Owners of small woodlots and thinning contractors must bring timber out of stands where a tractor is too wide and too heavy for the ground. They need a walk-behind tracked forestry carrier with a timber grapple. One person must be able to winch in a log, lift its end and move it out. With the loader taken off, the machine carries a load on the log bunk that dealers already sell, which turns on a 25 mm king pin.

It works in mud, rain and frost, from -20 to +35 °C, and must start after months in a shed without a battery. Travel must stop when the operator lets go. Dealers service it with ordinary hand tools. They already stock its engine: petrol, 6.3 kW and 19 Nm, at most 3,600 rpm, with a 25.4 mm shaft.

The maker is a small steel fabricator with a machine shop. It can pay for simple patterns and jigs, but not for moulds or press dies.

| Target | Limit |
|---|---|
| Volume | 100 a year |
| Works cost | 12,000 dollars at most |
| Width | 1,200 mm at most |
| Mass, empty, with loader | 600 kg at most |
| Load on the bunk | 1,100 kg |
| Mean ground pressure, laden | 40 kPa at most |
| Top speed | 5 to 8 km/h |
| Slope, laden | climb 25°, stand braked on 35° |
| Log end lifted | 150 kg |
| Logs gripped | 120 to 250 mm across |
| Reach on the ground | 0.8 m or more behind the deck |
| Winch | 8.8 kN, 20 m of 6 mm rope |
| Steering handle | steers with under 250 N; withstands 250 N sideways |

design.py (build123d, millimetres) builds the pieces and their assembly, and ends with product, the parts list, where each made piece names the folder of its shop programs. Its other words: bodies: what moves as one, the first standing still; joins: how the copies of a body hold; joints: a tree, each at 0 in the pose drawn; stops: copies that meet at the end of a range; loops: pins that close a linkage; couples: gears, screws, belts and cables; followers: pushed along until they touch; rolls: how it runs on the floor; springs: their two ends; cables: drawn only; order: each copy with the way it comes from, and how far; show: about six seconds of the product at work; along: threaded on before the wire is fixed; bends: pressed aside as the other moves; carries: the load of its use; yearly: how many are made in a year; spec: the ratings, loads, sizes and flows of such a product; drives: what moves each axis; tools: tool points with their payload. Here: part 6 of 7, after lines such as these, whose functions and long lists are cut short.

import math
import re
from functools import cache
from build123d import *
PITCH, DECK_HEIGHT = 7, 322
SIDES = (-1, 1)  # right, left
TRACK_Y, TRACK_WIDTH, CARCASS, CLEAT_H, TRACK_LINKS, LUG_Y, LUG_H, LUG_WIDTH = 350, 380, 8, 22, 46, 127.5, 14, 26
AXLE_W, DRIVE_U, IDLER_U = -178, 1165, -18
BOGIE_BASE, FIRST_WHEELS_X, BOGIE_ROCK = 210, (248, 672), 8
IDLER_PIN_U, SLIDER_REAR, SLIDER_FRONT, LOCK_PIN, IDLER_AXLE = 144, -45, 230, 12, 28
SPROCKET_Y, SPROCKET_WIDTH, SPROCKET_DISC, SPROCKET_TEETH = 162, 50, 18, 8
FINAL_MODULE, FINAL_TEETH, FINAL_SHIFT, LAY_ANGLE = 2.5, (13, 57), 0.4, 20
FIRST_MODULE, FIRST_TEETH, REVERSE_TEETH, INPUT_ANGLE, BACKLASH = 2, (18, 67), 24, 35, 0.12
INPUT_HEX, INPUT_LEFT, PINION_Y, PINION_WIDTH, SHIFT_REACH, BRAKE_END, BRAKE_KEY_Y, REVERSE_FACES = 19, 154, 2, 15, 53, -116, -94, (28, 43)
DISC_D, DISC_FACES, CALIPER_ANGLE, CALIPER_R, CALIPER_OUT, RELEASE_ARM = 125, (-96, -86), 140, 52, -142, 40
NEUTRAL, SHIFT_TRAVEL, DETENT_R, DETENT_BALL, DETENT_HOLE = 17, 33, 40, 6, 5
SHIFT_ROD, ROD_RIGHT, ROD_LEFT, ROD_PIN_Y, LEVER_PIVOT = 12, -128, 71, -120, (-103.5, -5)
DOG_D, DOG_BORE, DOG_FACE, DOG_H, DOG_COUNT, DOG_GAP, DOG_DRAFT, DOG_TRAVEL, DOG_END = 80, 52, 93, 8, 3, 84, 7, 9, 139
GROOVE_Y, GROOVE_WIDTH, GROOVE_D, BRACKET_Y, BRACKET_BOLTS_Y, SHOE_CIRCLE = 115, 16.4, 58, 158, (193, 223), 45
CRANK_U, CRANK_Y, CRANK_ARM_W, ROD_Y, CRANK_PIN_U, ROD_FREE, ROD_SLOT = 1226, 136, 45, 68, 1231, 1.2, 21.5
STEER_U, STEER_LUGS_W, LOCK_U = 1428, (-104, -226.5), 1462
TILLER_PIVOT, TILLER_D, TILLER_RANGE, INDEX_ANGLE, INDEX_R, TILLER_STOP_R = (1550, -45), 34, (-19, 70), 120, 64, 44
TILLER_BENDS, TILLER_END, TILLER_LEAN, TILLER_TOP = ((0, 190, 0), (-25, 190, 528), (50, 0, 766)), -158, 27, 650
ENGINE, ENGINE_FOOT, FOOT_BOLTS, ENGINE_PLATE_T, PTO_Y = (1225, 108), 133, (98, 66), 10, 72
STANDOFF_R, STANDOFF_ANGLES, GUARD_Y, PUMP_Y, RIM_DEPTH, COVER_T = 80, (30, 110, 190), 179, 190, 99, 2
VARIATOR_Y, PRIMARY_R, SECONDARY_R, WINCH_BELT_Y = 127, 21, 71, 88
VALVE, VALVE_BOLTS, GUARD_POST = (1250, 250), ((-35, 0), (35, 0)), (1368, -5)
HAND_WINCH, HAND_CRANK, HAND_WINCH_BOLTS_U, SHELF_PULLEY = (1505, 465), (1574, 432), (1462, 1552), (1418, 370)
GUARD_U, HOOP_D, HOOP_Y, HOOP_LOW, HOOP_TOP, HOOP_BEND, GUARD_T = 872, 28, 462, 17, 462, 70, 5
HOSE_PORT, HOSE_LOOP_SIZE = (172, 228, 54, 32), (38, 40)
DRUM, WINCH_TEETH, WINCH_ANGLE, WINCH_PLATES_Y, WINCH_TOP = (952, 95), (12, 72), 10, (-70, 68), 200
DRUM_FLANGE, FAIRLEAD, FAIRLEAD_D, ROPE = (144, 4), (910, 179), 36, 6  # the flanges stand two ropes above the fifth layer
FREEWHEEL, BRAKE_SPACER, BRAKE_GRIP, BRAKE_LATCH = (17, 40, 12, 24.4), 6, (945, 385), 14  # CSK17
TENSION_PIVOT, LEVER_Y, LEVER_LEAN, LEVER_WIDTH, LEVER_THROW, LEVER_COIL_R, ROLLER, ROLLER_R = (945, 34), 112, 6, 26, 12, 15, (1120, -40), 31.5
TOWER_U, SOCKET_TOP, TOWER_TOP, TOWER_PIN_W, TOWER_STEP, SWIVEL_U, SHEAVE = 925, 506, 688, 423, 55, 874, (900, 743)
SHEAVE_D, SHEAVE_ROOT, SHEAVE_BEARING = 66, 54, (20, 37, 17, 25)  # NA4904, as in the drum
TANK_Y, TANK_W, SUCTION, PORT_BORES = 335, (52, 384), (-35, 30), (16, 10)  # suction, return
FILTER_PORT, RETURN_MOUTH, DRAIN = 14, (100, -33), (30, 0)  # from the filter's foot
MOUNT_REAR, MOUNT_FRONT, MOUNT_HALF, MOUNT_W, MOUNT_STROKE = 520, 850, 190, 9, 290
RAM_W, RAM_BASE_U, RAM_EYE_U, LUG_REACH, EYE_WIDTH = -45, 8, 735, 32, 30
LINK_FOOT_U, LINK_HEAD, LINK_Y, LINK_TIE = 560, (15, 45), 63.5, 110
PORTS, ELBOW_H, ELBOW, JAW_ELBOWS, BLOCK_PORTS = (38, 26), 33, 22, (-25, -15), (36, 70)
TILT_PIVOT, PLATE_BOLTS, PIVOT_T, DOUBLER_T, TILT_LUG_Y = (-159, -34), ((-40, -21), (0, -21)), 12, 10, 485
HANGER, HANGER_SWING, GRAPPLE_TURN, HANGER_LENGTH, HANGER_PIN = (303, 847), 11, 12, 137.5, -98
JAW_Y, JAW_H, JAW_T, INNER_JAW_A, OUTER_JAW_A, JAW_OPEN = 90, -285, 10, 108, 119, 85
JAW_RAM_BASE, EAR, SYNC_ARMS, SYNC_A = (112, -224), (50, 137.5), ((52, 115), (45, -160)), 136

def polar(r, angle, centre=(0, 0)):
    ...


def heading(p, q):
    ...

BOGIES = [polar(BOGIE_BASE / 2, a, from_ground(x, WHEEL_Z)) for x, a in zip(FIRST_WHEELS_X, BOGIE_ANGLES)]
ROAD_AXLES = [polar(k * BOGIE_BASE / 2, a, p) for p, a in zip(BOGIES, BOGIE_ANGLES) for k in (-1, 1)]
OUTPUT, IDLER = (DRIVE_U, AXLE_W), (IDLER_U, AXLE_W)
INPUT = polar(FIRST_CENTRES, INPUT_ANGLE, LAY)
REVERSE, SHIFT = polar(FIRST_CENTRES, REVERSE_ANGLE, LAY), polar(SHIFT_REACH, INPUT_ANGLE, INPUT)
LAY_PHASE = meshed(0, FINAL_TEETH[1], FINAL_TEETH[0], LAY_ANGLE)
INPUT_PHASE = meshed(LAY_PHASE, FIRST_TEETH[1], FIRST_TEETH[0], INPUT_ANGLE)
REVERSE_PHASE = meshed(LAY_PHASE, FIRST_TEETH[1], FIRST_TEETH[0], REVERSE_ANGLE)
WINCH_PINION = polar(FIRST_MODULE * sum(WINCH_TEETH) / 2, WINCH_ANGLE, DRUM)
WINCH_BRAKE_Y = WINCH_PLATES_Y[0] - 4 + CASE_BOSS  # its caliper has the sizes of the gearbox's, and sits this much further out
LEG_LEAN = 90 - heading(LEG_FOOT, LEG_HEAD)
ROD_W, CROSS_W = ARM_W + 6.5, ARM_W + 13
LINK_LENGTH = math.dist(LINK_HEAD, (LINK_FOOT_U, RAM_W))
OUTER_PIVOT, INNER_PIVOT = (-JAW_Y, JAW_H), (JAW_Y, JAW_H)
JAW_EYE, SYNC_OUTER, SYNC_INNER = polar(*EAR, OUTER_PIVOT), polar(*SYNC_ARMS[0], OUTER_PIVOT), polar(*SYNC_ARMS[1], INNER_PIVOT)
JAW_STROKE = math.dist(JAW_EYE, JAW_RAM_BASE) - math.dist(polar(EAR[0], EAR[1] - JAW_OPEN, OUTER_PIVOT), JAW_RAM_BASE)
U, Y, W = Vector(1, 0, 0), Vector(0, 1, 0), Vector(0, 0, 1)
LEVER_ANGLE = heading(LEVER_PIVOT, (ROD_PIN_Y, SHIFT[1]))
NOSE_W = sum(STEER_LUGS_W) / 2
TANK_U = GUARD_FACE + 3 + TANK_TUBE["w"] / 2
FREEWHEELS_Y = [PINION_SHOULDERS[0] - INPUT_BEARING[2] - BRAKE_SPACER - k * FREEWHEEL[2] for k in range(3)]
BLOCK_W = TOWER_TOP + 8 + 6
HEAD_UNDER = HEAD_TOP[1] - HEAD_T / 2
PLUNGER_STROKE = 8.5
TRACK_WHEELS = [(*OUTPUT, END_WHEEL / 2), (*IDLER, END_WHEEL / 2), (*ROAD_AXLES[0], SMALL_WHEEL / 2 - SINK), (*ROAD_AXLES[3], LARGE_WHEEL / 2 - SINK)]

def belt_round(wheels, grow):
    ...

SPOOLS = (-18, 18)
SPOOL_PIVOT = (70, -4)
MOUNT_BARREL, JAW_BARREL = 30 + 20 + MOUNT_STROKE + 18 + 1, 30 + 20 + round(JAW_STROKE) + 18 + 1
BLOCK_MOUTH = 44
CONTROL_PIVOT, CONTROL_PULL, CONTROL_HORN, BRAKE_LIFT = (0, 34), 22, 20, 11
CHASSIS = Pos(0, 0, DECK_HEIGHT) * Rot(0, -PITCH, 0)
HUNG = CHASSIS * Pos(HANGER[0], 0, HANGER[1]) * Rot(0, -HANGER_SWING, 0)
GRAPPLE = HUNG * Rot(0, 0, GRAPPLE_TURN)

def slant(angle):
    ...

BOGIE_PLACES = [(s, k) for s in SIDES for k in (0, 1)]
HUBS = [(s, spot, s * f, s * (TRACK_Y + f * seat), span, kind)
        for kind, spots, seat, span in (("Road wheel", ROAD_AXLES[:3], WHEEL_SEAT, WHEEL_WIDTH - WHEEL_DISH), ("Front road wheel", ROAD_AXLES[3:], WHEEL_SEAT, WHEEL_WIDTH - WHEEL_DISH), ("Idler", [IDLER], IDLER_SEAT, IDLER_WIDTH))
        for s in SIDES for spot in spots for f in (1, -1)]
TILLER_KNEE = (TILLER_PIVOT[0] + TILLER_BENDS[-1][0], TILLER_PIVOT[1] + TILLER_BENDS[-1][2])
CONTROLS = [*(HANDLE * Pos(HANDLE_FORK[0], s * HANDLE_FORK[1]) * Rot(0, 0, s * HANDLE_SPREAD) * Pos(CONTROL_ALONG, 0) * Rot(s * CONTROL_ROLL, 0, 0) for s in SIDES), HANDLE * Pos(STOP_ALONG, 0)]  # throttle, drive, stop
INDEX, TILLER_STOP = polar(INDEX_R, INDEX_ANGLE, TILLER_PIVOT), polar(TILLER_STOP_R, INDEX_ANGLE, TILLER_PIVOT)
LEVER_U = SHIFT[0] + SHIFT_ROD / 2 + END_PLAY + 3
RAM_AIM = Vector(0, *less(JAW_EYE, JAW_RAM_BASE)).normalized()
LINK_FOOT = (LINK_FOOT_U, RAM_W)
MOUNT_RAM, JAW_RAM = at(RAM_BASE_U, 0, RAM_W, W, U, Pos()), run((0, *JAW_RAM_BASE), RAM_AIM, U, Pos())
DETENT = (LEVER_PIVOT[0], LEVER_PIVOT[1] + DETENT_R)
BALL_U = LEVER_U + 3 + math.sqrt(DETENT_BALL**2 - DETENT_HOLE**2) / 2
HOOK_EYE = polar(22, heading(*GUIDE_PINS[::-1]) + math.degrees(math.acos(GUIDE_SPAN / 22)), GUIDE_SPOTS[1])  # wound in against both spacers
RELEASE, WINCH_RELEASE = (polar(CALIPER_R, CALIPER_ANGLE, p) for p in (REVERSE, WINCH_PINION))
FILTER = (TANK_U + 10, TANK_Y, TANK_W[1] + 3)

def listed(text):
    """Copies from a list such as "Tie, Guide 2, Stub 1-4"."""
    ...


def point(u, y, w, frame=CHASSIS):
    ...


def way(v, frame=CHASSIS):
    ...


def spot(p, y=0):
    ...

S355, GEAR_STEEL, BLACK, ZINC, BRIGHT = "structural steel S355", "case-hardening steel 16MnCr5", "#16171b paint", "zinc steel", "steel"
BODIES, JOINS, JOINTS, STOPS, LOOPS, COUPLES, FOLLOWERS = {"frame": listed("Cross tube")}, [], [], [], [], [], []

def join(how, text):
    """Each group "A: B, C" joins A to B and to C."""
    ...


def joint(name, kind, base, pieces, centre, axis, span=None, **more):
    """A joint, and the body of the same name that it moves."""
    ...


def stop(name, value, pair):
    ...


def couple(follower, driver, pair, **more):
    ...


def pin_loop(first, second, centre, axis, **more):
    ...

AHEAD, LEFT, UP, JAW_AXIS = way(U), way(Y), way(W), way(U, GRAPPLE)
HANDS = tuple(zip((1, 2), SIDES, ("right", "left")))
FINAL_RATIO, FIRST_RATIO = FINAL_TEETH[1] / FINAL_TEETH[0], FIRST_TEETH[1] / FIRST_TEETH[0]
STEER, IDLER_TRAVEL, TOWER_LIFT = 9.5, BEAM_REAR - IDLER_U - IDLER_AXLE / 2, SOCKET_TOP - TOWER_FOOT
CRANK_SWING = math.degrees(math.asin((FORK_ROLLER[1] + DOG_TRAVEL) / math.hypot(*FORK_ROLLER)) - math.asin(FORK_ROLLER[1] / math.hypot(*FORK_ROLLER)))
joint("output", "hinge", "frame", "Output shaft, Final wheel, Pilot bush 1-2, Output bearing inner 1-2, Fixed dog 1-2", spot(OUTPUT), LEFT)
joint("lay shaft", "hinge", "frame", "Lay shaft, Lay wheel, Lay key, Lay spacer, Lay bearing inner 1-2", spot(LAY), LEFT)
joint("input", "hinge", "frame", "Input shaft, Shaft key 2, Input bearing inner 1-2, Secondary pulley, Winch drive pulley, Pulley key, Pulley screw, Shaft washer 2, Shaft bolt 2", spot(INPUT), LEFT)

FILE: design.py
joint("sliding pinion", "slide", "input", "Sliding pinion", spot(INPUT, PINION_Y), LEFT, (0, SHIFT_TRAVEL))
joint("reverse cluster", "hinge", "frame", "Reverse cluster, Reverse bearing inner 1-2, Shaft key 1, Brake disc, Shaft washer 1, Shaft bolt 1", spot(REVERSE), LEFT)
joint("shift rod", "slide", "frame", "Shift rod, Shift fork, Fork pin, Rod dowel", spot(SHIFT), LEFT, (0, SHIFT_TRAVEL))
joint("gear lever", "hinge", "frame", "Gear lever", point(LEVER_U, *LEVER_PIVOT), AHEAD, (0, 2 * (-90 - LEVER_ANGLE)), holds_by=listed("Detent ball, Gear lever"))
joint("detent", "slide", "frame", "Detent ball", point(BALL_U, *DETENT), AHEAD, (0, 1.5))
FOLLOWERS.append({"joint": "detent", "between": listed("Detent ball, Gear lever"), "toward": -1})
joint("crankshaft", "hinge", "frame", "Crankshaft, Primary pulley, Pump coupling, Crank screw, Coupling slide, Pump shaft", spot(ENGINE), LEFT)
joint("brake release", "hinge", "frame", "Release arm", spot(RELEASE, CALIPER_OUT), LEFT, (0, BRAKE_LIFT))
couple("lay shaft", "output", "Lay shaft, Final wheel", ratio=-FINAL_RATIO)
couple("input", "lay shaft", "Sliding pinion, Lay wheel", ratio=-FIRST_RATIO)  # forward; slid 17 the pinion runs free, and slid 33 it drives the cluster, in reverse at 21.8 to 1
couple("reverse cluster", "lay shaft", "Reverse cluster, Lay wheel", ratio=-FIRST_RATIO)
couple("crankshaft", "input", "Primary pulley, Secondary pulley", belt="Variator belt-1")  # its low ratio; it runs free at idle and shifts up to 1 to 1
pin_loop("gear lever", "shift rod", point(LEVER_U, ROD_PIN_Y, SHIFT[1]), AHEAD, type="slot", along=way(Vector(0, *polar(1, LEVER_ANGLE))))
couple("sliding pinion", "shift rod", "Sliding pinion, Shift fork", ratio=1)
for end in (0, SHIFT_TRAVEL):
    stop("shift rod", end, "Rod dowel, Lever lug")
join("press", "Output shaft: Pilot bush 1-2, Output bearing inner 1-2; Lay shaft: Lay bearing inner 1-2; Input shaft: Input bearing inner 1-2; Reverse cluster: Reverse bearing inner 1-2;"
     "Shift rod: Rod dowel, Fork pin; Shift fork: Fork pin; Right case: Output seal 1, Shaft seal 1, Rod seal 1, Output bearing outer 1; Left case: Output seal 2, Shaft seal 2, Rod seal 2, Output bearing outer 2, Case dowel 1-2")

# Steering and tiller: the grip has 21 to 1 on a dog, so 115 N frees it under 375 Nm, and 200 N brakes that track with 190 Nm dry and 135 Nm wet
joint("steering", "hinge", "frame", "Yoke post, Cross arm, Lock plate, Yoke cheek 1-2, Tiller sleeve, Index lug, Tiller stop, Plunger body 2, Balance spring, Rod pin 3-4, Rod clip 3-4",
      point(STEER_U, 0, NOSE_W), UP, (-STEER, STEER), holds_by="hand")
joint("steering lock", "slide", "frame", "Plunger pin 1", point(LOCK_U, 0, STEER_LUGS_W[0]), way(-W), (0, PLUNGER_STROKE), holds_by=listed("Plunger body 1, Plunger pin 1"))
joint("index pin", "slide", "steering", "Plunger pin 2", spot(INDEX, 36), way(-Y), (0, PLUNGER_STROKE), holds_by=listed("Plunger body 2, Plunger pin 2"))
joint("tiller", "hinge", "steering", "Tiller, Index plate, Tiller collar, Collar bolt, Collar nut, Handle loop, Handle collar, Tiller cap, Handle plug 1-2, Control base 1-2, Stop button", spot(TILLER_PIVOT), LEFT, TILLER_RANGE,
      after={"index pin": PLUNGER_STROKE}, holds_by=listed("Plunger pin 2, Index plate"))
# One hand drives: the drive lever lifts the brake in the first half of its pull, and opens the throttle in the second. Let go, the engine idles and the caliper's springs brake the tracks with 880 Nm.
# The other lever only opens the throttle, for winching in neutral with the brake on.
for k, name in ((1, "throttle"), (2, "drive lever")):
    joint(name, "hinge", "tiller", f"Control lever {k}", point(CONTROL_PIVOT[0], 0, CONTROL_PIVOT[1], CONTROLS[k - 1]), way(Y, CONTROLS[k - 1]), (0, CONTROL_PULL), holds_by="hand")
COUPLES.append({"follows": "brake release", "drive": "drive lever", "ratio": BRAKE_LIFT / CONTROL_PULL, "cable": True})
for end in TILLER_RANGE:
    stop("tiller", end, "Index plate, Tiller stop")
join("weld", "Nose plate: Upper steering lug, Lower steering lug; Yoke post: Cross arm, Lock plate, Yoke cheek 1-2; Tiller sleeve: Yoke cheek 1-2, Index lug; Index lug: Tiller stop; Tiller: Index plate, Handle loop, Handle collar, Tiller cap")
join("press", "Handle loop: Handle plug 1-2")
join("clamp", "Handle loop: Control base 1-2; Tiller: Stop button")

# Each side: axle, dog clutch, idler and bogies
for k, s, side in HANDS:
    pair = f"{2 * k - 1}-{2 * k}"
    joint(f"{side} axle", "hinge", "frame", f"Drive axle {k}, Drive wheel {pair}, Drive hub {pair}, Spline sleeve {k}, Spring seat {k}, Axle spacer {pair}, Axle bearing inner {k}, Collar screw {k}, Axle washer {k}, Axle bolt {k}, Clutch spring {k}", spot(OUTPUT, s * TRACK_Y), LEFT)
    joint(f"{side} dog", "slide", f"{side} axle", f"Sliding dog {k}", spot(OUTPUT, s * GROOVE_Y), way(Y * s), (0, DOG_TRAVEL))
    joint(f"{side} bell crank", "hinge", "frame", f"Crank hub {k}, Upper crank arm {k}, Lower crank arm {k}, Fork roller {pair}, Fork washer {pair}, Fork nut {pair}, Rod pin {k}, Rod clip {k}",
          point(CRANK_U, s * CRANK_Y, AXLE_W), way(W * -s), (0, CRANK_SWING))
    joint(f"{side} push rod", "hinge", "steering", f"Push rod {k}", point(STEER_U, s * ROD_Y, ROD_W), UP, (-12, 12))
    joint(f"{side} idler pin", "slide", "frame", f"Lock pin {k}", spot((IDLER_PIN_U, AXLE_W), s * TRACK_Y), way(Y * s), (0, 75), loose=True)  # its balls lock it until its button is pressed
    joint(f"{side} idler slide", "slide", "frame", f"Idler slider {k}, Idler axle {k}", spot(IDLER, s * TRACK_Y), AHEAD, (0, IDLER_TRAVEL), after={f"{side} idler pin": 75}, holds_by=listed(f"Lock pin {k}, Idler slider {k}"))  # it also goes 18 back, as the track stretches
    couple(f"{side} axle", "output", f"Sliding dog {k}, Fixed dog {k}", ratio=1)  # until the dog has slid 7.5; at 9 it clears by 1.5 and brakes
    pin_loop(f"{side} push rod", f"{side} bell crank", point(CRANK_PIN_U, s * ROD_Y, ROD_W), UP, type="slot", along=AHEAD)
    FOLLOWERS.append({"joint": f"{side} bell crank", "between": listed(f"Rod pin {k}, Push rod {k}"), "toward": -1})
    couple(f"{side} dog", f"{side} bell crank", f"Sliding dog {k}, Fork roller {2 * k}", ratio=DOG_TRAVEL / CRANK_SWING)
    stop(f"{side} dog", DOG_TRAVEL, f"Sliding dog {k}, Shoe lining {k}")
    stop(f"{side} idler slide", IDLER_TRAVEL, f"Idler axle {k}, Track beam {k}")
    join("weld", f"Spine rail {k}: Stub {pair}, Cross tube, Anchor tube, Tie, Rear outrigger {k}, Outrigger {3 * k - 2}-{3 * k}, Front outrigger {k}, Bumper, Guide {k}, Rail sleeve {pair}; Track beam {k}: Stub {pair}, Cross tube, Bearing holder {k}, "
         f"Rear hanger {pair}, Front hanger {pair}; Bogie stop {2 * k - 1}: Rear hanger {pair}; Bogie stop {2 * k}: Front hanger {pair}; {side.title()} deck: Spine rail {k}, Rear outrigger {k}, Outrigger {3 * k - 2}-{3 * k}, Deck rim {k}, Skirt doubler {k};"
         f"Rear outrigger {k}: Skirt doubler {k}, Bumper; Pivot plate {k}: Pivot spigot {k}; Idler slider {k}: Idler axle {k}; Brake bracket {k}: Crank lug {pair}, Bracket rib {pair}; Crank hub {k}: Upper crank arm {k}, Lower crank arm {k}")
    join("weld", f"Slide rail {2 * k - 1}: Stub {pair}, Cross tube; Slide bracket {3 * k - 2}-{3 * k}: Track beam {k}, Slide rail {2 * k}")
    join("press", f"Bearing holder {k}: Axle bearing outer {k}; Drive wheel {2 * k - 1}: Drive hub {2 * k - 1}; Drive wheel {2 * k}: Drive hub {2 * k}")
    join("glue", f"Brake shoe {k}: Shoe lining {k}")
join("weld", "Cross tube: Gearbox flange, Cross sleeve 1-4, Guard lug 1-2; Anchor tube: Ram lug 1-2; Left deck: Hose loop 1")

for i, (s, k) in enumerate(BOGIE_PLACES, 1):
    name, pair = f"{'right' if s < 0 else 'left'} {('rear', 'front')[k]} bogie", f"{2 * i - 1}-{2 * i}"
    joint(name, "hinge", "frame", f"Cradle plate {pair}, Cradle sleeve {i}, Cradle bush {pair}, Road axle {pair}", spot(BOGIES[k], s * TRACK_Y), LEFT, (-BOGIE_ROCK, BOGIE_ROCK), holds_by="load")
    for end in SIDES:
        stop(name, end * BOGIE_ROCK, f"Cradle plate {2 * i}, Bogie stop {i}")
    join("weld", f"Cradle plate {pair}: Cradle sleeve {i}, Road axle {pair}")
    join("press", f"Cradle sleeve {i}: Cradle bush {pair}")

WHEELS = []  # joint, wheel, its fixed parts and its way out
for j, (s, centre, outward, seat, _, kind) in enumerate(HUBS, 1):
    side, k, pair = "right" if s < 0 else "left", (s + 3) // 2, f"{2 * j - 1}-{2 * j}"
    idler, place = kind == "Idler", "idler" if kind == "Idler" else f"wheel {ROAD_AXLES.index(centre) + 1}"
    carrier = f"{side} idler slide" if idler else f"{side} {('rear', 'front')[ROAD_AXLES.index(centre) // 2]} bogie"
    wheel, name = f"{kind} {j - [h[5] for h in HUBS].index(kind)}", f"{side} {'outer' if outward == s else 'inner'} {place}"
    spacer, fixings = (f"Idler spacer {j - 16}", f"Hub washer {j}, Hub bolt {j}") if idler else (f"Wheel spacer {j}", f"Hub cap {j}, Hub washer {j}, Hub bolt {j}")
    joint(name, "hinge", carrier, f"{wheel}, Wheel bearing outer {pair}", spot(centre, seat), LEFT)
    BODIES[carrier] += listed(f"Wheel bearing inner {pair}, {spacer}, {fixings}")
    couple(name, f"{side} axle", f"{wheel}, Drive wheel {2 * k - (outward == s)}", belt=f"Track-{k}")
    join("press", f"{wheel}: Wheel bearing outer {pair}")
    WHEELS.append((name, wheel, spacer, fixings, outward))

# Engine frame, guard, winches and tower
joint("winch pinion", "hinge", "frame", "Winch pinion, Pinion bearing inner 1-2, Brake spacer, Freewheel inner 1-2, Winch pulley, Slip hub, Shaft washer 3-4, Shaft bolt 3-4", spot(WINCH_PINION), LEFT)
joint("winch disc", "hinge", "winch pinion", "Winch disc, Freewheel outer 1-2", spot(WINCH_PINION, FREEWHEELS_Y[1]), LEFT)  # it stands in its caliper while the rope comes in
joint("winch brake", "hinge", "frame", "Brake handle", spot(WINCH_RELEASE, WINCH_BRAKE_Y + CALIPER_OUT), LEFT, (0, BRAKE_LATCH), holds_by=listed("Winch caliper, Brake handle"))
joint("winch drum", "hinge", "frame", "Drum core, Anchor flange, Drum flange, Drum gear, Drum bearing outer 1-2, Winch rope, Rope screw", spot(DRUM), way(-Y))
joint("fairlead", "hinge", "frame", "Fairlead roller, Winch bush 1-2", spot(FAIRLEAD), LEFT)
joint("winch lever", "hinge", "frame", "Tension lever, Lever grip, Grip nut, Roller stud, Roller washer, Roller nut, Drag pad, Pad screw, Pad nut", spot(TENSION_PIVOT, LEVER_Y), LEFT,
      (0, LEVER_THROW + 4))  # the roller is set so that the belt is tight at 12; let go, the belt has 23 of slack
joint("belt roller", "hinge", "winch lever", "Belt roller", spot(ROLLER, WINCH_BELT_Y), LEFT)
joint("tower pin", "slide", "frame", "Lock pin 3", spot((TOWER_U, TOWER_PIN_W)), way(-Y), (0, 75), loose=True)  # locked by its balls too
joint("tower", "slide", "frame", "Tower, Tower cap, Tower lug, Shackle, Shackle bolt, Shackle nut, Swivel housing, Keeper bolt, Keeper nut", point(TOWER_U, 0, TOWER_PIN_W), UP, (0, TOWER_LIFT), after={"tower pin": 75}, comes_out=True, holds_by=listed("Lock pin 3, Tower"))  # the shackle's lock nut is left loose, so that the shackle turns toward the tie
joint("tower swivel", "hinge", "tower", "Swivel spindle, Block cheek 1-2, Sheave bush, Sheave bearing inner, Sheave bolt, Guide disc spring, Sheave nut", point(SWIVEL_U, 0, BLOCK_W), UP, holds_by="load")
joint("rope guide", "hinge", "tower swivel", "Rope guide 1-2, Guide spacer 1-2, Guide bolt 1-2, Guide nut 1-2, Hook", spot(SHEAVE), LEFT, (-105, 135),
      holds_by=listed("Guide disc spring, Rope guide 2"))  # the hook is on the rope's end, and goes out with it for 20 m
joint("sheave", "hinge", "tower swivel", "Sheave, Sheave bearing outer", spot(SHEAVE), LEFT)
joint("shelf pulley", "hinge", "frame", "Shelf pulley", spot(SHELF_PULLEY, 34), LEFT)
joint("hand winch drum", "hinge", "frame", "Hand winch drum", spot(HAND_WINCH), LEFT)
joint("hand winch", "hinge", "frame", "Hand winch crank", spot(HAND_CRANK), LEFT, after={"index pin": PLUNGER_STROKE, "tiller": TILLER_RANGE[1]}, holds_by=listed("Hand winch, Hand winch crank"))
for u, lever in zip(SPOOLS, ("Mount lever", "Grapple lever")):  # springs in the valve centre them
    joint(lever.lower(), "hinge", "frame", lever, point(VALVE[0] + u, PUMP_Y + SPOOL_PIVOT[0], VALVE[1] + SPOOL_PIVOT[1]), AHEAD, (-8, 8), holds_by=listed(f"Valve, {lever}"))
couple("winch pinion", "input", "Winch pulley, Winch drive pulley", belt="Winch belt-1")  # only while the winch lever is held forward; let go, the belt hangs slack and the winch stands
couple("winch drum", "winch pinion", "Drum gear, Winch pinion", ratio=WINCH_TEETH[0] / WINCH_TEETH[1])
couple("hand winch drum", "hand winch", "Hand winch drum, Hand winch crank", ratio=-0.3, unit=True)
stop("winch lever", 0, "Drag pad, Winch pulley")
join("weld", "Engine plate: Winch leg, Lever lug; Winch shelf: Winch leg, Shelf stay; Winch leg: Shelf stay, Leg sleeve; Belt guard: Guard rim; Winch cover: Cover top; Hoop: Guard plate, Guard base, Socket cheek 1-2, Bow tab 1-2;"
     "Right winch side, Left winch side: Guard base, Guard plate, Winch roof, Socket collar; Tower socket: Winch roof, Socket collar, Socket cheek 1-2, Bar lug; Left winch side: Tension stud; Lower guard back: Belt keeper 1-3; Engine bow: Nose tab, Bow strip; Sheath bracket: Engine bow, Sheath plate;"
     "Toolbox shell: Toolbox back; Tank shell: Tank floor, Tank roof, Tank strap 1-2, Suction nipple; Tank floor: Drain plug; Tank roof: Filler cap; Drum core: Anchor flange, Drum flange; Tower cap: Tower, Swivel housing;"
     "Tower: Swivel housing, Tower lug; Swivel spindle: Block cheek 1-2")
join("press", "Drum core: Drum bearing outer 1-2; Fairlead roller: Winch bush 1-2; Winch disc: Freewheel outer 1-2; Sheave: Sheave bearing outer; Right winch side: Pinion bearing outer 1; Left winch side: Pinion bearing outer 2;"
     "Winch pinion: Pinion bearing inner 1-2, Freewheel inner 1-2; Toolbox shell: Lid nut")
join("linked", "Winch rope: Drum core")

# Tool mount, loader and grapple
joint("tool mount", "slide", "frame", "Mount plate, Mount cheek 1-2, Mount lug 1-2, Mount tube, Ram lug 3-4, Block stud 1-4, Slide block 1-4, Mount ram rod, Ram pin 2, Ram clip 2, Link pin 1-2, Link clip 1-2",
      point(RAM_EYE_U, 0, RAM_W), AHEAD, (-MOUNT_STROKE, 0))
joint("push link", "hinge", "tool mount", "Push link 1-2, Link tie, Link bush 1-4", spot(LINK_FOOT), LEFT, (-10, 40))
joint("loader", "hinge", "frame", "Strut 1-2, Rear crossbar, Middle crossbar, Front crossbar, Frame brace 1-2, Post foot, Post 1-2, Jib 1-2, Knee 1-4, Jib spacer 1-3, Jib cheek 1-2, Lifting ring, Hose loop 2-3, Link lug 1-4, "
      "Tilt lug 1-2, Tilt sleeve 1-2, Tilt nipple 1-2, Link pin 3-4, Link clip 3-4, Jib pin, Jib clip, Jib nipple", spot(TILT_PIVOT), LEFT, (-100, 0))
joint("hanger", "hinge", "loader", "Hanger, Hanger sleeve, Swivel pin, Thrust washer, Hanger pin, Hanger clip", spot(HANGER), LEFT, (-25, 196),
      holds_by=listed("Hand winch, Hand winch drum"))  # for travel the hand winch's wire draws the grapple forward; for work the wire is unhooked, and it hangs freely
joint("grapple swivel", "hinge", "hanger", "Grapple head, Head tube, Head ear 1-2, Ram pin 4, Ram clip 4, Outer jaw pin, Inner jaw pin, Jaw clip 1-2, Jaw nipple 1-4", point(0, 0, HEAD_UNDER, HUNG), way(W, HUNG), holds_by="hand")
joint("jaw ram barrel", "hinge", "grapple swivel", "Jaw ram barrel", point(0, *JAW_RAM_BASE, GRAPPLE), JAW_AXIS, (-15, 15))
joint("jaw ram", "slide", "jaw ram barrel", "Jaw ram rod", point(0, *JAW_EYE, GRAPPLE), way(RAM_AIM, GRAPPLE), (-JAW_STROKE, 0))
joint("outer jaw", "hinge", "grapple swivel", "Outer jaw plate 1-2, Outer jaw tube, Outer tip, Jaw ear 1-2, Ear tube 1-2, Outer jaw boss 1-2, Outer stud 1-2, Jaw clip 3-4, Ram pin 3, Ram clip 3", point(0, *OUTER_PIVOT, GRAPPLE), JAW_AXIS, (-JAW_OPEN, 0))
joint("inner jaw", "hinge", "grapple swivel", "Inner jaw plate 1-2, Inner jaw tube, Inner tip, Inner jaw boss 1-2, Inner stud 1-2, Jaw clip 5-6", point(0, *INNER_PIVOT, GRAPPLE), JAW_AXIS, (0, JAW_OPEN + 20))
pin_loop("push link", "loader", spot(LINK_HEAD), LEFT)
pin_loop("jaw ram", "outer jaw", point(0, *JAW_EYE, GRAPPLE), JAW_AXIS)
for k, (s, name) in enumerate(zip(SIDES, ("rear jaw link", "front jaw link")), 1):
    joint(name, "hinge", "outer jaw", f"Jaw link {k}", point(s * SYNC_A, *SYNC_OUTER, GRAPPLE), JAW_AXIS, (0, 120))
    pin_loop(name, "inner jaw", point(s * SYNC_A, *SYNC_INNER, GRAPPLE), JAW_AXIS)
join("weld", "Mount cheek 1-2: Mount plate, Mount tube; Mount plate: Mount lug 1-2; Mount tube: Ram lug 3-4; Mount cheek 1: Block stud 1-2; Mount cheek 2: Block stud 3-4; Link tie: Push link 1-2;"
     "Strut 1-2: Rear crossbar, Middle crossbar, Front crossbar, Post foot; Frame brace 1-2: Rear crossbar, Middle crossbar; Post foot: Post 1-2; Hose loop 2-3: Post 1-2; Front crossbar: Knee 1, Knee 3; Post 1: Jib 1, Knee 1-2, Jib spacer 3;"
     "Post 2: Jib 2, Knee 3-4, Jib spacer 3; Jib 1: Knee 2, Jib spacer 1-2, Jib cheek 1, Lifting ring; Jib 2: Knee 4, Jib spacer 1-2, Jib cheek 2; Rear crossbar: Link lug 1-4; Tilt lug 1: Strut 1, Tilt sleeve 1;"
     "Tilt lug 2: Strut 2, Tilt sleeve 2; Hanger: Hanger sleeve; Head tube: Grapple head, Head ear 1-2; Outer jaw plate 1-2: Outer jaw tube, Outer tip; Outer jaw tube: Jaw ear 1-2; Jaw ear 1: Ear tube 1; Jaw ear 2: Ear tube 2;"
     "Outer jaw plate 1: Outer jaw boss 1, Outer stud 1; Outer jaw plate 2: Outer jaw boss 2, Outer stud 2; Inner jaw plate 1-2: Inner jaw tube, Inner tip; Inner jaw plate 1: Inner jaw boss 1, Inner stud 1;"
     "Inner jaw plate 2: Inner jaw boss 2, Inner stud 2")
join("press", "Hanger pin: Hanger, Swivel pin; Push link 1: Link bush 1-2; Push link 2: Link bush 3-4")
for k in range(1, 5):
    join("press", f"Block stud {k}: Slide block {k}")  # the guide keeps it on its stud


# ---------------------------------------------------------------- order of assembly
def put(text, *moves, frame=CHASSIS, **more):
    """A step; the moves lead from the piece's place outward."""
    step = {"put": [text] if text[0] == "@" else listed(text), **more}
    if len(moves) == 1:
        return [{**step, "from": way(moves[0].normalized(), frame), "travel": round(moves[0].length)}]
    return [{**step, "path": [way(move, frame) for move in moves]} if moves else step]


def steps(*entries, frame=CHASSIS):
    """Entries are finished steps, or (pieces, moves); pieces parted by ";" go in one after the other."""
    return [step for e in entries for step in (e if isinstance(e, list) else [one for text in e[0].split("; ") for one in put(text, *e[1:], frame=frame)])]


def group(name, entries, *moves, frame=CHASSIS, **more):
    return [{"group": name, "steps": steps(*entries, frame=frame)}, *put(f"@{name}", *moves, frame=frame, **more)]


def both(build):
    return [step for k, s, side in HANDS for step in steps(*build(k, Y * s, side, f"{2 * k - 1}-{2 * k}"))]


def bearing(name, k):
    return f"{name} inner {k}, {name} outer {k}"


def drive_wheel(k, boss, move):
    return group(f"drive wheel {k}", [(f"Drive wheel {k}",), (f"Drive hub {k}", boss * 100)], move)


DOWN = W * -400
ORDER = steps(
    ("Cross tube",), ("Cross sleeve 1-4", U * 100), ("Spine rail 1-2; Rail sleeve 1-4; Guard lug 1-2", W * 200), ("Stub 1-4; Tie", DOWN), both(lambda k, out, side, pair: [(f"Track beam {k}", out * 100)]),
    ("Slide bracket 1-6; Slide rail 1-4", W * 200),
    ("Anchor tube; Ram lug 1-2; Guide 1-2; Rear outrigger 1-2; Outrigger 1-6; Front outrigger 1-2", W * 200), ("Gearbox flange; Bearing holder 1-2", U * 200), ("Bumper", U * -100),
    ("Rear hanger 1-4; Front hanger 1-4; Bogie stop 1-4", DOWN), ("Skirt doubler 1-2; Right deck; Left deck; Hose loop 1", W * 200), ("Deck rim 1-2", U * 300),
    both(lambda k, out, side, pair: [group(f"{side} pivot", [(f"Pivot plate {k}",), (f"Pivot spigot {k}", out * -50)], out * 150), (f"Plate washer {pair}; Plate bolt {pair}", out * 80),
                                      (f"Plate nut {pair}", out * -25, W * -60, U * -300)]),
    group("tool mount", [
        ("Mount plate",), ("Mount cheek 1-2; Mount lug 1-2; Mount tube; Ram lug 3-4", DOWN), both(lambda k, out, side, pair: [(f"Block stud {pair}; Slide block {pair}", out * 200)]),
        group("push links", [("Link tie",), ("Push link 1; Link bush 1-2", Y * -100), ("Push link 2; Link bush 3-4", Y * 100)], DOWN),
        both(lambda k, out, side, pair: [(f"Link pin {k}", out * -38, DOWN), (f"Link clip {k}", DOWN)]),
        ("Mount ram barrel, Mount ram rod", DOWN), ("Ram pin 2", Y * -300), ("Ram clip 2", DOWN)], U * 1300),
    ("Ram pin 1", Y * -58, DOWN), ("Ram clip 1", DOWN),
    [step for i, (s, k) in enumerate(BOGIE_PLACES, 1) for step in steps(
        group(f"bogie {i}", [(f"Cradle sleeve {i}",), (f"Cradle plate {2 * i - 1}", Y * -100), (f"Cradle plate {2 * i}; Road axle {2 * i - 1}-{2 * i}; Cradle bush {2 * i}", Y * 400),
                             (f"Cradle bush {2 * i - 1}", Y * -100)], DOWN),
        (f"Bogie pin {i}; Bogie nipple {i}", Y * s * 300), (f"Bogie clip {i}", DOWN))],
    both(lambda k, out, side, pair: [group(f"{side} idler carrier", [(f"Idler slider {k}",), (f"Idler axle {k}", Y * 300)], U * -500), (f"Lock pin {k}", out * 300)]),
    [step for j, (name, wheel, spacer, fixings, outward) in enumerate(WHEELS, 1) for step in steps(
        group(name, [(wheel,), (bearing("Wheel bearing", 2 * j - 1), Y * outward * -50), (f"{spacer}; {bearing('Wheel bearing', 2 * j)}", Y * outward * 100)], Y * outward * (100 if j <= 16 else 45), DOWN),
        (fixings.replace(",", ";"), Y * outward * 40, DOWN))],
    group("gearbox", [
        ("Left case",), ("Output seal 2; Shaft seal 2; Case dowel 1-2", Y * -100), ("Rod seal 2", Y * 50),
        group("output shaft", [("Output shaft",), (bearing("Output bearing", 2), Y * 100)], Y * -250),
        group("input shaft", [("Input shaft",), (bearing("Input bearing", 2), Y * 150)], Y * -300),
        group("reverse gears", [("Reverse cluster",), (bearing("Reverse bearing", 1), Y * -100), (bearing("Reverse bearing", 2), Y * 50)], Y * -200),
        group("lay gears", [("Lay shaft",), ("Lay key", slant(LAY_PHASE) * 50), (f"Lay wheel; Lay spacer; {bearing('Lay bearing', 2)}", Y * 150)],
              Y * -20, slant(LAY_ANGLE + 90) * 12, Y * -200),  # the lay wheel passes beside the cluster's right bearing
        ("Final wheel", Y * -150),
        group("selector", [("Shift rod",), ("Shift fork", Y * 100), ("Fork pin", slant(INPUT_ANGLE + 90) * 40), ("Sliding pinion", slant(INPUT_ANGLE) * -60)], Y * -200),
        (bearing("Input bearing", 1), Y * -100),
        group("case cover", [("Right case",), (f"Output seal 1; Shaft seal 1; {bearing('Output bearing', 1)}; {bearing('Lay bearing', 1)}", Y * 100), ("Rod seal 1", Y * -50)], Y * -200),
        ("Case screw 1-6; Oil plug 1-2; Breather", Y * -200), ("Oil plug 3-5", Y * 200), both(lambda k, out, side, pair: [(f"Fixed dog {k}; Pilot bush {k}", out * 150)])], U * 500),
    ("Flange bolt 1-2", U * -30, W * 300), group("lower guard back", [("Lower guard back",), ("Belt keeper 1-3", Y * 50)], Y * 90, U * 400), ("Back bolt 1-2", Y * 500),
    both(lambda k, out, side, pair: [
        (f"Sliding dog {k}", out * 20, DOWN),
        group(f"{side} bell crank", [(f"Crank hub {k}",), (f"Upper crank arm {k}", W * 50), (f"Lower crank arm {k}", W * -50), (f"Fork roller {2 * k - 1}", W * -20, U * -60), (f"Fork washer {2 * k - 1}; Fork nut {2 * k - 1}", W * 30),
                                     (f"Fork roller {2 * k}", W * 20, U * -60), (f"Fork washer {2 * k}; Fork nut {2 * k}", W * -30)], U * 60, DOWN),
        group(f"{side} steering brake", [group(f"{side} brake bracket", [(f"Brake bracket {k}",), (f"Crank lug {pair}", out * -100), (f"Bracket rib {pair}", out * 150)]),
                                         (f"Brake shoe {k}; Shoe lining {k}", out * -100), (f"Shoe bolt {3 * k - 2}-{3 * k}", out * 150)], out * 30, U * 500),
        (f"Bracket washer {pair}; Bracket bolt {pair}", U * 70, out * 65, DOWN), (f"Bracket nut {pair}", U * -25, DOWN),
        (f"Crank pin {k}", W * 300), (f"Crank clip {k}", U * 300), (f"Spline sleeve {k}", out * 95, U * 400), (f"Clutch spring {k}", out * 50, U * 400), (f"Spring seat {k}", U * 400),
        (bearing("Axle bearing", k), out * -50, U * 400), drive_wheel(2 * k, out, U * 400), (f"Axle spacer {2 * k}", U * 400),
        (f"Drive axle {k}", out * 500), (f"Collar screw {k}", W * -out.Y * 20, U * 400), (f"Axle spacer {2 * k - 1}", out * 500), drive_wheel(2 * k - 1, -out, out * 500), (f"Axle washer {k}; Axle bolt {k}", out * 500)]),
    ("Shaft key 1", slant(REVERSE_PHASE) * 20, Y * -65, U * 300), group("brake", [("Caliper, Release arm",), ("Brake disc", slant(CALIPER_ANGLE) * -150)], Y * -65, U * 300), ("Caliper bolt 1-2; Shaft washer 1; Shaft bolt 1", Y * -600),
    group("nose", [("Nose plate",), ("Upper steering lug; Lower steering lug", U * 100)], U * 200), ("Nose bolt 1-4", U * 200),
    group("yoke", [("Yoke post",), ("Cross arm", W * -100), ("Lock plate", W * 100), ("Yoke cheek 1", Y * -100), ("Yoke cheek 2; Tiller sleeve; Index lug; Tiller stop", Y * 200)], U * 300),
    ("Steering pin; Steering nipple", W * 300), ("Steering clip", U * 200), ("Plunger body 1, Plunger pin 1", W * 300),
    both(lambda k, out, side, pair: [(f"Push rod {k}", U * 400), (f"Rod pin {k}; Rod pin {k + 2}", W * 20, U * 35, out * 30, DOWN), (f"Rod clip {k}; Rod clip {k + 2}", U * 14, DOWN)]),
    ("Skid spacer 1-2; Skid plate; Skid bolt 1-2", DOWN), ("Lower flange bolt 1-2", U * -40, DOWN),
    group("engine frame", [("Engine plate",), ("Winch leg; Winch shelf", W * 100), ("Shelf stay", Y * 100), ("Leg sleeve", slant(-LEG_LEAN) * 60), ("Lever lug", Y * -100)], W * 300), ("Engine plate screw 1-4", W * 600),
    ("Gear lever; Lever spring washer", Y * -500), ("Rod dowel", U * 400), ("Lever bolt", U * -40, W * 600), ("Lever nut; Detent body, Detent ball", U * 30, W * 600),
    group("load guard", [
        ("Hoop",), ("Guard plate; Guard base; Right winch side; Left winch side; Winch roof; Socket collar; Bow tab 1-2; Grommet", U * 300), ("Tower socket; Socket cheek 1-2; Bar lug", W * 300),
        ("Tension stud", Y * 500), group("fairlead", [("Fairlead roller",), ("Winch bush 1", Y * -50), ("Winch bush 2", Y * 50)], U * 250), ("Fairlead pin; Fairlead nipple", Y * -600),
        group("winch drum", [("Drum core",), (f"Anchor flange; {bearing('Drum bearing', 1)}", Y * -50), (f"Drum flange; Drum spacer; {bearing('Drum bearing', 2)}; Drum gear", Y * 150)], U * 250),
        ("Drum washer 1-2", U * 250), (f"Drum pin; {bearing('Pinion bearing', 1)}", Y * -600), (f"Winch pinion; {bearing('Pinion bearing', 2)}", Y * 500), ("Winch clip 1-2", W * -25, Y * 100, U * 200),
        put("Winch rope", in_place="wound"), ("Rope screw", U * -200),
        group("toolbox", [("Toolbox back",), ("Toolbox shell", U * 200), ("Lid nut", Y * 30)], U * 300),
        group("oil tank", [("Tank shell",), ("Tank floor; Drain plug", W * -50), ("Tank roof; Filler cap, Return nipple", W * 150), ("Tank strap 1-2", U * -50), ("Suction nipple", U * 50)], U * 300),
        ("Box screw 1-8", U * -50), ("Box nut 1-4", U * 20, W * 600), ("Box nut 5-8", U * 300), ("Toolbox lid", U * 300), ("Lid screw", Y * 20, U * 300)], W * 700),
    ("Guard bolt 1-4", W * 800), ("Guard nut 1-4", DOWN), ("Tie shim", U * -60, DOWN), both(lambda k, out, side, pair: [(f"Tie bolt {k}", out * -30, U * -80, DOWN)]),
    ("Brake spacer", Y * -45, U * 300),
    group("winch brake", [("Winch caliper, Brake handle",), group("winch disc", [("Winch disc",), (f"{bearing('Freewheel', 2)}; {bearing('Freewheel', 1)}", Y * 50)], slant(CALIPER_ANGLE) * -150)], Y * -33, U * 300),
    ("Winch caliper bolt 1-2; Shaft washer 3; Shaft bolt 3", Y * -40, W * 20, U * 300),
    ("Engine, Crankshaft, Recoil starter, Fuel tank, Air cleaner, Muffler, Engine switch", W * 900), ("Engine bolt 1, Engine bolt 3", W * 27, Y * -18, U * 5, Y * -600), ("Engine bolt 2, Engine bolt 4", W * 27, Y * 600),
    group("guard back", [("Guard back",), ("Guard post", Y * 50), ("Post bolt 1", Y * -50)], Y * 500), ("Winch pulley, Slip hub; Shaft washer 4; Shaft bolt 4", Y * 70, W * 600),
    ("Pulley key", slant(INPUT_PHASE) * 15, Y * 80, U * 400), group("winch drive", [("Winch drive pulley",), ("Pulley screw", slant(INPUT_PHASE) * -50)], Y * 90, U * 400),
    ("Shaft key 2", slant(INPUT_PHASE) * 15, Y * 40, U * 400), ("Secondary pulley; Shaft washer 2; Shaft bolt 2", Y * 85, W * 40, U * 400), ("Primary pulley; Pump coupling; Crank screw; Coupling slide; Standoff 1-3", Y * 500),
    put("Winch belt", in_place="wound"), put("Variator belt", in_place="wound"),
    group("winch cover", [("Winch cover",), ("Cover top", W * 50)], Y * 30, U * 15, Y * 40, W * 600), ("Cover bolt 1-2; Lever spring", Y * 75, W * 600),
    group("winch lever", [("Tension lever",), ("Roller stud, Belt roller; Grip nut; Drag pad; Pad screw", Y * -60), ("Roller washer; Roller nut; Pad nut; Lever grip", Y * 40)], Y * 112, W * 600), ("Winch clip 3", U * 25, Y * 30, U * 25, W * 600),
    group("belt guard", [("Belt guard",), ("Guard rim", Y * -100)], Y * 112, W * 700), ("Post bolt 2", Y * 500),
    group("valve plate", [("Pump plate",), ("Valve, Mount lever, Grapple lever", Y * 100), ("Valve bolt 1-2", Y * -50)], Y * 500), ("Standoff washer 1-3; Standoff bolt 1-3; Pump, Pump shaft; Pump screw 1-4", Y * 500),
    ("Nut bar", U * 300), ("Shelf pulley, Shelf pulley bush; Shelf pulley bolt", Y * 600), ("Shelf pulley nut", Y * -600), ("Top bar; Bar bolt; Shelf bolt; Hand winch, Hand winch drum, Hand winch crank; Hand winch bolt 1-2", W * 400),
    group("engine bow", [("Engine bow",), ("Nose tab; Bow strip", DOWN), ("Sheath bracket; Sheath plate 1; Sheath bar 1-2; Sheath plate 2", Y * 100, W * 600), ("Sheath screw 1-6", Y * -300), ("Sheath nut 1-6", Y * 30, W * 600)], U * 900),
    both(lambda k, out, side, pair: [(f"Bow bolt {k}", out * 200), (f"Bow nut {k}", out * -20, W * 400)]), ("Bow nose bolt", slant(-LEG_LEAN) * 400), ("Bow nose nut", slant(-LEG_LEAN) * -20, W * -30, Y * -30, U * 400),
    group("tiller", [group("tiller frame", [("Tiller",), ("Index plate", Y * -300), ("Tiller cap; Handle collar", slant(90 + TILLER_LEAN) * 400), ("Handle loop", slant(TILLER_LEAN) * 100)]),
                     both(lambda k, out, side, pair: [(f"Handle plug {k}", slant(90 + TILLER_LEAN) * -8.5, out * 100)]),
                     *((text, Vector(way(W, place)).rotate(Axis.Y, PITCH) * 100) for text, place in zip(("Control base 1, Control lever 1", "Control base 2, Control lever 2", "Stop button"), CONTROLS))], Y * 700),
    ("Plunger body 2, Plunger pin 2; Balance spring; Tiller collar", Y * -700), ("Collar bolt", W * 100, U * 200), ("Collar nut", DOWN),
    group("tower", [("Tower",), ("Swivel housing; Tower lug; Tower cap", W * 100), ("Shackle", U * 100), ("Shackle bolt", W * 100), ("Shackle nut", W * -50)], W * 700), ("Lock pin 3", Y * -600),
    group("rope block", [("Swivel spindle",), ("Block cheek 1-2", W * 100), group("sheave", [("Sheave",), (f"{bearing('Sheave bearing', 1)}; Sheave bush", Y * 50)], W * 100),
                         ("Rope guide 1", Y * -50), ("Guide spacer 1-2; Rope guide 2; Guide disc spring; Sheave nut; Guide nut 1-2", Y * 80), ("Hook", W * 100),
                         ("Sheave bolt; Guide bolt 1-2", Y * -80)], W * 200), ("Keeper bolt", Y * 600), ("Keeper nut", Y * -600),
    group("loader", [
        ("Strut 1",), ("Rear crossbar; Middle crossbar; Front crossbar; Strut 2; Post foot; Frame brace 1-2; Link lug 1-4; Post 1-2; Jib 1-2; Jib spacer 1-2", W * 1100), ("Jib spacer 3", U * 100), ("Hose loop 2-3", U * -100),
        both(lambda k, out, side, pair: [(f"Knee {pair}; Jib cheek {k}", out * 600), (f"Tilt lug {k}", DOWN), (f"Tilt sleeve {k}; Tilt bush {k}", out * 100), (f"Tilt nipple {k}", U * -100)]), ("Lifting ring", Y * -100)], W * 1000),
    both(lambda k, out, side, pair: [(f"Tilt washer {2 * k - 1}; Tilt bolt {k}", out * 100), (f"Tilt washer {2 * k}; Tilt nut {k}", out * -40, U * -200), (f"Link pin {k + 2}", out * -38, W * 300), (f"Link clip {k + 2}", W * 300)]),
    group("grapple", [
        ("Grapple head",), group("head tube", [("Head tube",), ("Head ear 1", U * -150), ("Head ear 2", U * 150)], Y * 300, frame=GRAPPLE), ("Thrust washer; Swivel pin", W * -90, Y * -300),
        group("hanger", [("Hanger",), ("Hanger sleeve", Y * 150)], W * 100, frame=HUNG), put("Hanger pin", Y * -200, frame=HUNG), put("Hanger clip", U * -200, frame=HUNG),
        ("Jaw ram barrel, Jaw ram rod", RAM_AIM * 400), ("Ram pin 4", U * 300), ("Ram clip 4", Y * 200),
        group("outer jaw", [("Outer jaw tube",), ("Jaw ear 1; Ear tube 1; Outer jaw boss 1; Outer jaw plate 1; Outer stud 1", U * -200), ("Jaw ear 2; Ear tube 2; Outer jaw boss 2; Outer jaw plate 2; Outer stud 2", U * 200), ("Outer tip", Y * 200)], Y * -500, frame=GRAPPLE),
        ("Outer jaw pin", U * 300), ("Ram pin 3", U * 58, Y * -200), ("Ram clip 3", Y * -200),
        group("inner jaw", [("Inner jaw tube",), ("Inner jaw boss 1; Inner jaw plate 1; Inner stud 1", U * -100), ("Inner jaw boss 2; Inner jaw plate 2; Inner stud 2", U * 100), ("Inner tip", DOWN)], Y * 400, frame=GRAPPLE,
              turn={"at": point(0, *INNER_PIVOT, GRAPPLE), "axis": JAW_AXIS, "angle": JAW_OPEN + 10}),
        ("Inner jaw pin; Jaw nipple 1; Jaw nipple 3", U * 300), ("Jaw nipple 2; Jaw nipple 4", U * -300), ("Jaw clip 1-2", W * 300), ("Jaw link 1", U * -300), ("Jaw link 2", U * 300), ("Jaw clip 3-6", W * 300)], W * -60, U * -800, frame=GRAPPLE),
    ("Jib pin; Jib nipple", Y * -600), ("Jib clip", U * -600), put("Track 1-2", in_place="wound"),
)

# ---------------------------------------------------------------- hoses, cables and ropes
def cable(d, finish, *legs):
    """Legs: (body, places); a place is (u, y, w), and a direction if it ends in a fitting."""
    stations = [(body, GRAPPLE if body.startswith(("grapple", "jaw")) else CHASSIS, p) for body, *places in legs for p in places]
    spots = [Vector(point(*p[:3], frame)) for _, frame, p in stations]
    aims = [(b - a).normalized() for a, b in zip(spots, spots[1:])]
    through = [[body, list(spots[k]), way(p[3].normalized(), frame) if len(p) > 3 else list((aims[max(k - 1, 0)] + aims[min(k, len(aims) - 1)]).normalized())] for k, (body, frame, p) in enumerate(stations)]
    return {"d": d, "finish": finish, "through": through}


def jaw_port(k):
    """The mouth of an elbow on the jaw's cylinder, and the way into it."""
    out = Vector(*polar(1, JAW_ELBOWS[k]))
    mouth = JAW_RAM * Pos(Vector((PORTS[0], JAW_BARREL - PORTS[1])[k], 0, ELBOW_H) + out * ELBOW)
    return (*mouth.position, (mouth * Pos(-out)).position - mouth.position)


def to_deck(y, u):
    """Down the front of the guard and through its hose port."""
    return (u + 25, y, 200), (u - 5, y, 100), (GUARD_U, y, HOSE_PORT[2], -U), (770, y + 45, 15), (680, y + 55, 12, -U)


def coupler(k):
    """The ends of the quick coupler above the valve."""
    u, along = VALVE[0] + SPOOLS[k] * 1.6, Vector(-14, 6 + 10 * k, 90)
    return [(*(Vector(u - 6, 207 + 5 * k, 380) + along * end), along) for end in (0, 1)]


def ferrule(d, mouth, out):
    """The steel sleeve that is crimped on a hose's end."""
    return cable(d + 5, ZINC, ("frame", *((*(Vector(mouth) + out * along), out) for along in (0, d + 10))))


def dust_cap(k):
    """It hangs by its strap beside the coupler."""
    foot, top = (Vector(p[:3]) for p in coupler(k))
    neck = (foot + top) / 2
    cap = neck + Vector(-28, 0, -24)
    return [cable(3, RED, ("frame", tuple(neck), (*(neck + Vector(-20, 0, 4)), -U), (*cap, -W))), cable(22, RED, ("frame", tuple(cap), tuple(cap - W * 14)))]


def wrap_seam(part):
    """Between two turns of the spiral wrap, at this part of its rise."""
    (*start, aim), (*end, last) = HOSE_LOOP[0][1:]
    rise = Edge.make_spline([Vector(start), Vector(end)], tangents=[aim, last.normalized()])
    return cable(WRAP + 1, RUBBER, ("frame", *(tuple(rise @ part + (rise % part) * k) for k in (-1, 1))))


def wrapped(s):
    """The free loop at the pivot, which is long enough for the full tilt."""
    return [(body, *((u, y + 7 * s, w, aim) for u, y, w, aim in places)) for body, *places in HOSE_LOOP]


def grapple_hose(k):
    s, u = SIDES[k], VALVE[0] + SPOOLS[k] * 1.6
    return cable(HOSE, RUBBER, ("frame", (u, PUMP_Y + 14, VALVE[1] + 60, W), *coupler(k), (1124 + 30 * k, 221 + 15 * k, 580, -U), (1030, 221 + 15 * k, 490), *to_deck(208 + 16 * k, 955),
                                (420, 370 + 16 * k, 12), (150, 480 + 14 * k, 12), (-10, 495 + 7 * s, 12, -U)), *wrapped(s),
                 ("loader", (280, 255 + 7 * s, 71), (430, 130 + 9 * s, 72), (485, 25 + 9 * s, 73), (570, 8 * s, 90), (682, 8 * s, 250, W), (682, 8 * s, 740, W),
                  (620, 8 * s, 862, -U), (545, 8 * s, 862, -U), (440, 62 + 10 * s, 863), (315, 86 + 8 * s, 885), (238, 38 + 10 * s, 838)),
                 ("grapple swivel", (-108, -45 + 12 * s, -70), (-80, -92 + 8 * s, -165), (-42 - 8 * s, -70 + 10 * s, -200)), ("jaw ram barrel", jaw_port(1 - k)))


def mount_hose(k):
    y, u, port = 176 + 16 * k, VALVE[0] + SPOOLS[k] * 1.6, RAM_BASE_U + BLOCK_PORTS[1 - k]
    return cable(HOSE, RUBBER, ("frame", (u, PUMP_Y + 38, VALVE[1] + 60, W), (u - 55, 238 + 14 * k, 372 + 14 * k, -U), (1060, y + 4, 310 + 14 * k), *to_deck(y, 955), (240, y + 40, 12, -U), (port + 20, 150, 12, Vector(-1, -2, 0)),
                                (port, BLOCK_MOUTH, RAM_W + ELBOW_H + 3, -Y)))


def beside_tiller(s, angle, r=23):
    """At s along the tiller's top, and at an angle round it from the front."""
    ahead, y = polar(r, angle)
    u, w = polar(ahead, TILLER_LEAN, polar(s, 90 + TILLER_LEAN, TILLER_KNEE))
    return u, y, w


def beside_control(k, x, y=0, z=CONTROL_PIVOT[1] + CONTROL_HORN):
    """In line with the horn of a lever."""
    return tuple((CHASSIS.inverse() * CONTROLS[k] * Pos(x, y, z)).position)


def from_lever(k, y=0):
    """A cable's start: its nipple in the lever's horn, and the line of its sheath."""
    return [(("throttle", "drive lever")[k], beside_control(k, -5, y)), ("tiller", beside_control(k, -40, y, 46))]


def from_tiller(k, *onward, start=(), end=()):
    """From a control down the front of the tiller, and round its pivot."""
    y = 6 * (k - 1)
    top = ((*SPLITTER, (325, -7, 28), (200, -15)), ((400, 28, 31), (325, 12, 28), (200, 5)), ((614, 180, 31), (540, 180), (400, 180), (320, 170, 27), (200, 100, 25)))[k]
    return cable(5, RUBBER, *start, ("tiller", *(beside_tiller(*p) for p in top), beside_tiller(70, 15 * (k - 1), 27), (TILLER_KNEE[0] + 17, 35 + y, TILLER_KNEE[1] - 40), (1555, 176 + y, 490), (1558, 190 + y, 330), (1573, 190 + y, 50)),
                 ("steering", (1592 + y, 110, 0), (1590 + y, -30, -5)), ("frame", *onward), *end)


HOSE, WRAP, RUBBER, RED = 13, 44, "black rubber", "#c0281e plastic"
SPLITTER = ((415, -5, 25), (355, -5, 25))  # either lever's cable pulls the throttle's through it
HOSE_LOOP = (("frame", (-68, 495, 70, W), (-30, 470, 135, Vector(5, -4, 1))), ("loader", (95, 352, 85, Vector(5, -3, -1))))
SUCTION_MOUTH, FILTER_MOUTH = (TANK_U + 60 + 28, TANK_Y + SUCTION[0], TANK_W[0] + SUCTION[1]), (FILTER[0] + RETURN_MOUTH[0], TANK_Y, FILTER[2] + RETURN_MOUTH[1])
PUMP_MOUTHS, VALVE_MOUTHS = ([(p[0] + s * half, PUMP_Y + y, p[1]) for s in SIDES] for p, half, y in ((ENGINE, 58, 60), (VALVE, 76, 26)))  # rear, front
# Supply: the engine's magneto feeds its own ignition; there is no battery and no board.
# Stop: the tiller's latching switch and the engine's switch lie in parallel, and either shorts the ignition (1 A, two cores of 0.75 mm2). The throttle cable engages the variator; the brake cable lifts the brake, so a let-go lever or a broken cable stops the carrier.
# Oil, 18 l/min at 140 bar: tank, strainer, pump, valve, filter, tank. The regulator gives the spools 4 l/min: the loader goes out in 3.3 s and comes back in 5.5 s, and the jaws shut in 1.3 s.
# Ties hold the hoses to the loader and its loops, and the cables to the tiller
# The power winch pulls 8.8 kN on its bare drum, with the tower down; above that its pulley slips on the hub. Its brake holds 11 kN by itself, and one hand lets the load off.
CABLES = [
    cable(25, RUBBER, ("frame", (*SUCTION_MOUTH, U), (*PUMP_MOUTHS[0], U))),
    cable(15, RUBBER, ("frame", (*PUMP_MOUTHS[1], U), (1400, 258, 179, W), (*VALVE_MOUTHS[1], -U))),
    cable(15, RUBBER, ("frame", (*VALVE_MOUTHS[0], -U), (1085, 290, 268), (*FILTER_MOUTH, W))),
    *(hose(k) for hose in (mount_hose, grapple_hose) for k in (0, 1)),
    *(ferrule(*end) for end in ((25, SUCTION_MOUTH, U), (25, PUMP_MOUTHS[0], -U), (15, PUMP_MOUTHS[1], U), (15, VALVE_MOUTHS[1], U), (15, VALVE_MOUTHS[0], -U), (15, FILTER_MOUTH, -W))),
    *(ferrule(HOSE, (VALVE[0] + u * 1.6, PUMP_Y + y, VALVE[1] + 60), W) for u in SPOOLS for y in (14, 38)),
    cable(WRAP, "#e8b21e plastic", *wrapped(0)), *(wrap_seam(part) for part in (0.2, 0.45, 0.7, 0.95)),  # spiral wrap
    *(cable(24, ZINC, ("frame", *coupler(k))) for k in (0, 1)), *dust_cap(0), *dust_cap(1),
    from_tiller(0, (1535, -68, 38), (1442, -72, 118), (1385, -78, 205), (1290, -72, 240), (1125, -62, 240, -U), start=from_lever(0)),
    cable(5, RUBBER, *from_lever(1, 2.5), ("tiller", beside_tiller(*SPLITTER[0]))), cable(14, RUBBER, ("tiller", *(beside_tiller(*p) for p in SPLITTER))),
    from_tiller(1, (1490, -85, 30), (1405, -150, -10), (1350, -147, -58), start=from_lever(1, -2.5),
                end=[("brake release", (RELEASE[0] + 6, CALIPER_OUT - 3, RELEASE[1] + RELEASE_ARM, -U))]),
    from_tiller(2, (1500, -55, 35), (1430, -45, 90), (ENGINE[0] + 126, -40, ENGINE[1] + 36, -U)),
    cable(6, BRIGHT, ("frame", (DRUM[0] - 62, 0, DRUM[1], W), (FAIRLEAD[0] - (FAIRLEAD_D + ROPE) / 2, 0, FAIRLEAD[1], W)), ("tower swivel", (SWIVEL_U, 0, 650), (SHEAVE[0] - (SHEAVE_ROOT + ROPE) / 2, 0, SHEAVE[1], W)), ("rope guide", (HOOK_EYE[0] + 6, 0, HOOK_EYE[1] - 14))),
    cable(4, BRIGHT, ("frame", (HAND_WINCH[0], -28, HAND_WINCH[1] + 30, -U), (900, -58, 527), (700, -72, 542)), ("grapple swivel", (OUTER_JAW_A + 12, -JAW_Y, JAW_H - 30))),
]


def tilt(stroke):
    """The loader's angle, with the tool mount moved by stroke."""
    foot, arm = (LINK_FOOT_U + stroke, RAM_W), math.dist(TILT_PIVOT, LINK_HEAD)
    reach = math.dist(TILT_PIVOT, foot)
    return heading(TILT_PIVOT, foot) + math.degrees(math.acos((arm**2 + reach**2 - LINK_LENGTH**2) / (2 * arm * reach))) - heading(TILT_PIVOT, LINK_HEAD)


def lean(stroke, seconds, **more):
    return {"move": {"tool mount": stroke, "hanger": round(PITCH + HANGER_SWING + tilt(stroke)), **more}, "seconds": seconds}


def travel(angle, seconds, **more):
    """The drive wheels turn to this angle, and lay down one link of track for each tooth."""
    link = belt_round(TRACK_WHEELS, CARCASS / 2).length / TRACK_LINKS
    return {"move": {"output": angle, "roll": round(angle / 360 * SPROCKET_TEETH * link), **more}, "seconds": seconds}


RUN = {"drive lever": CONTROL_PULL}
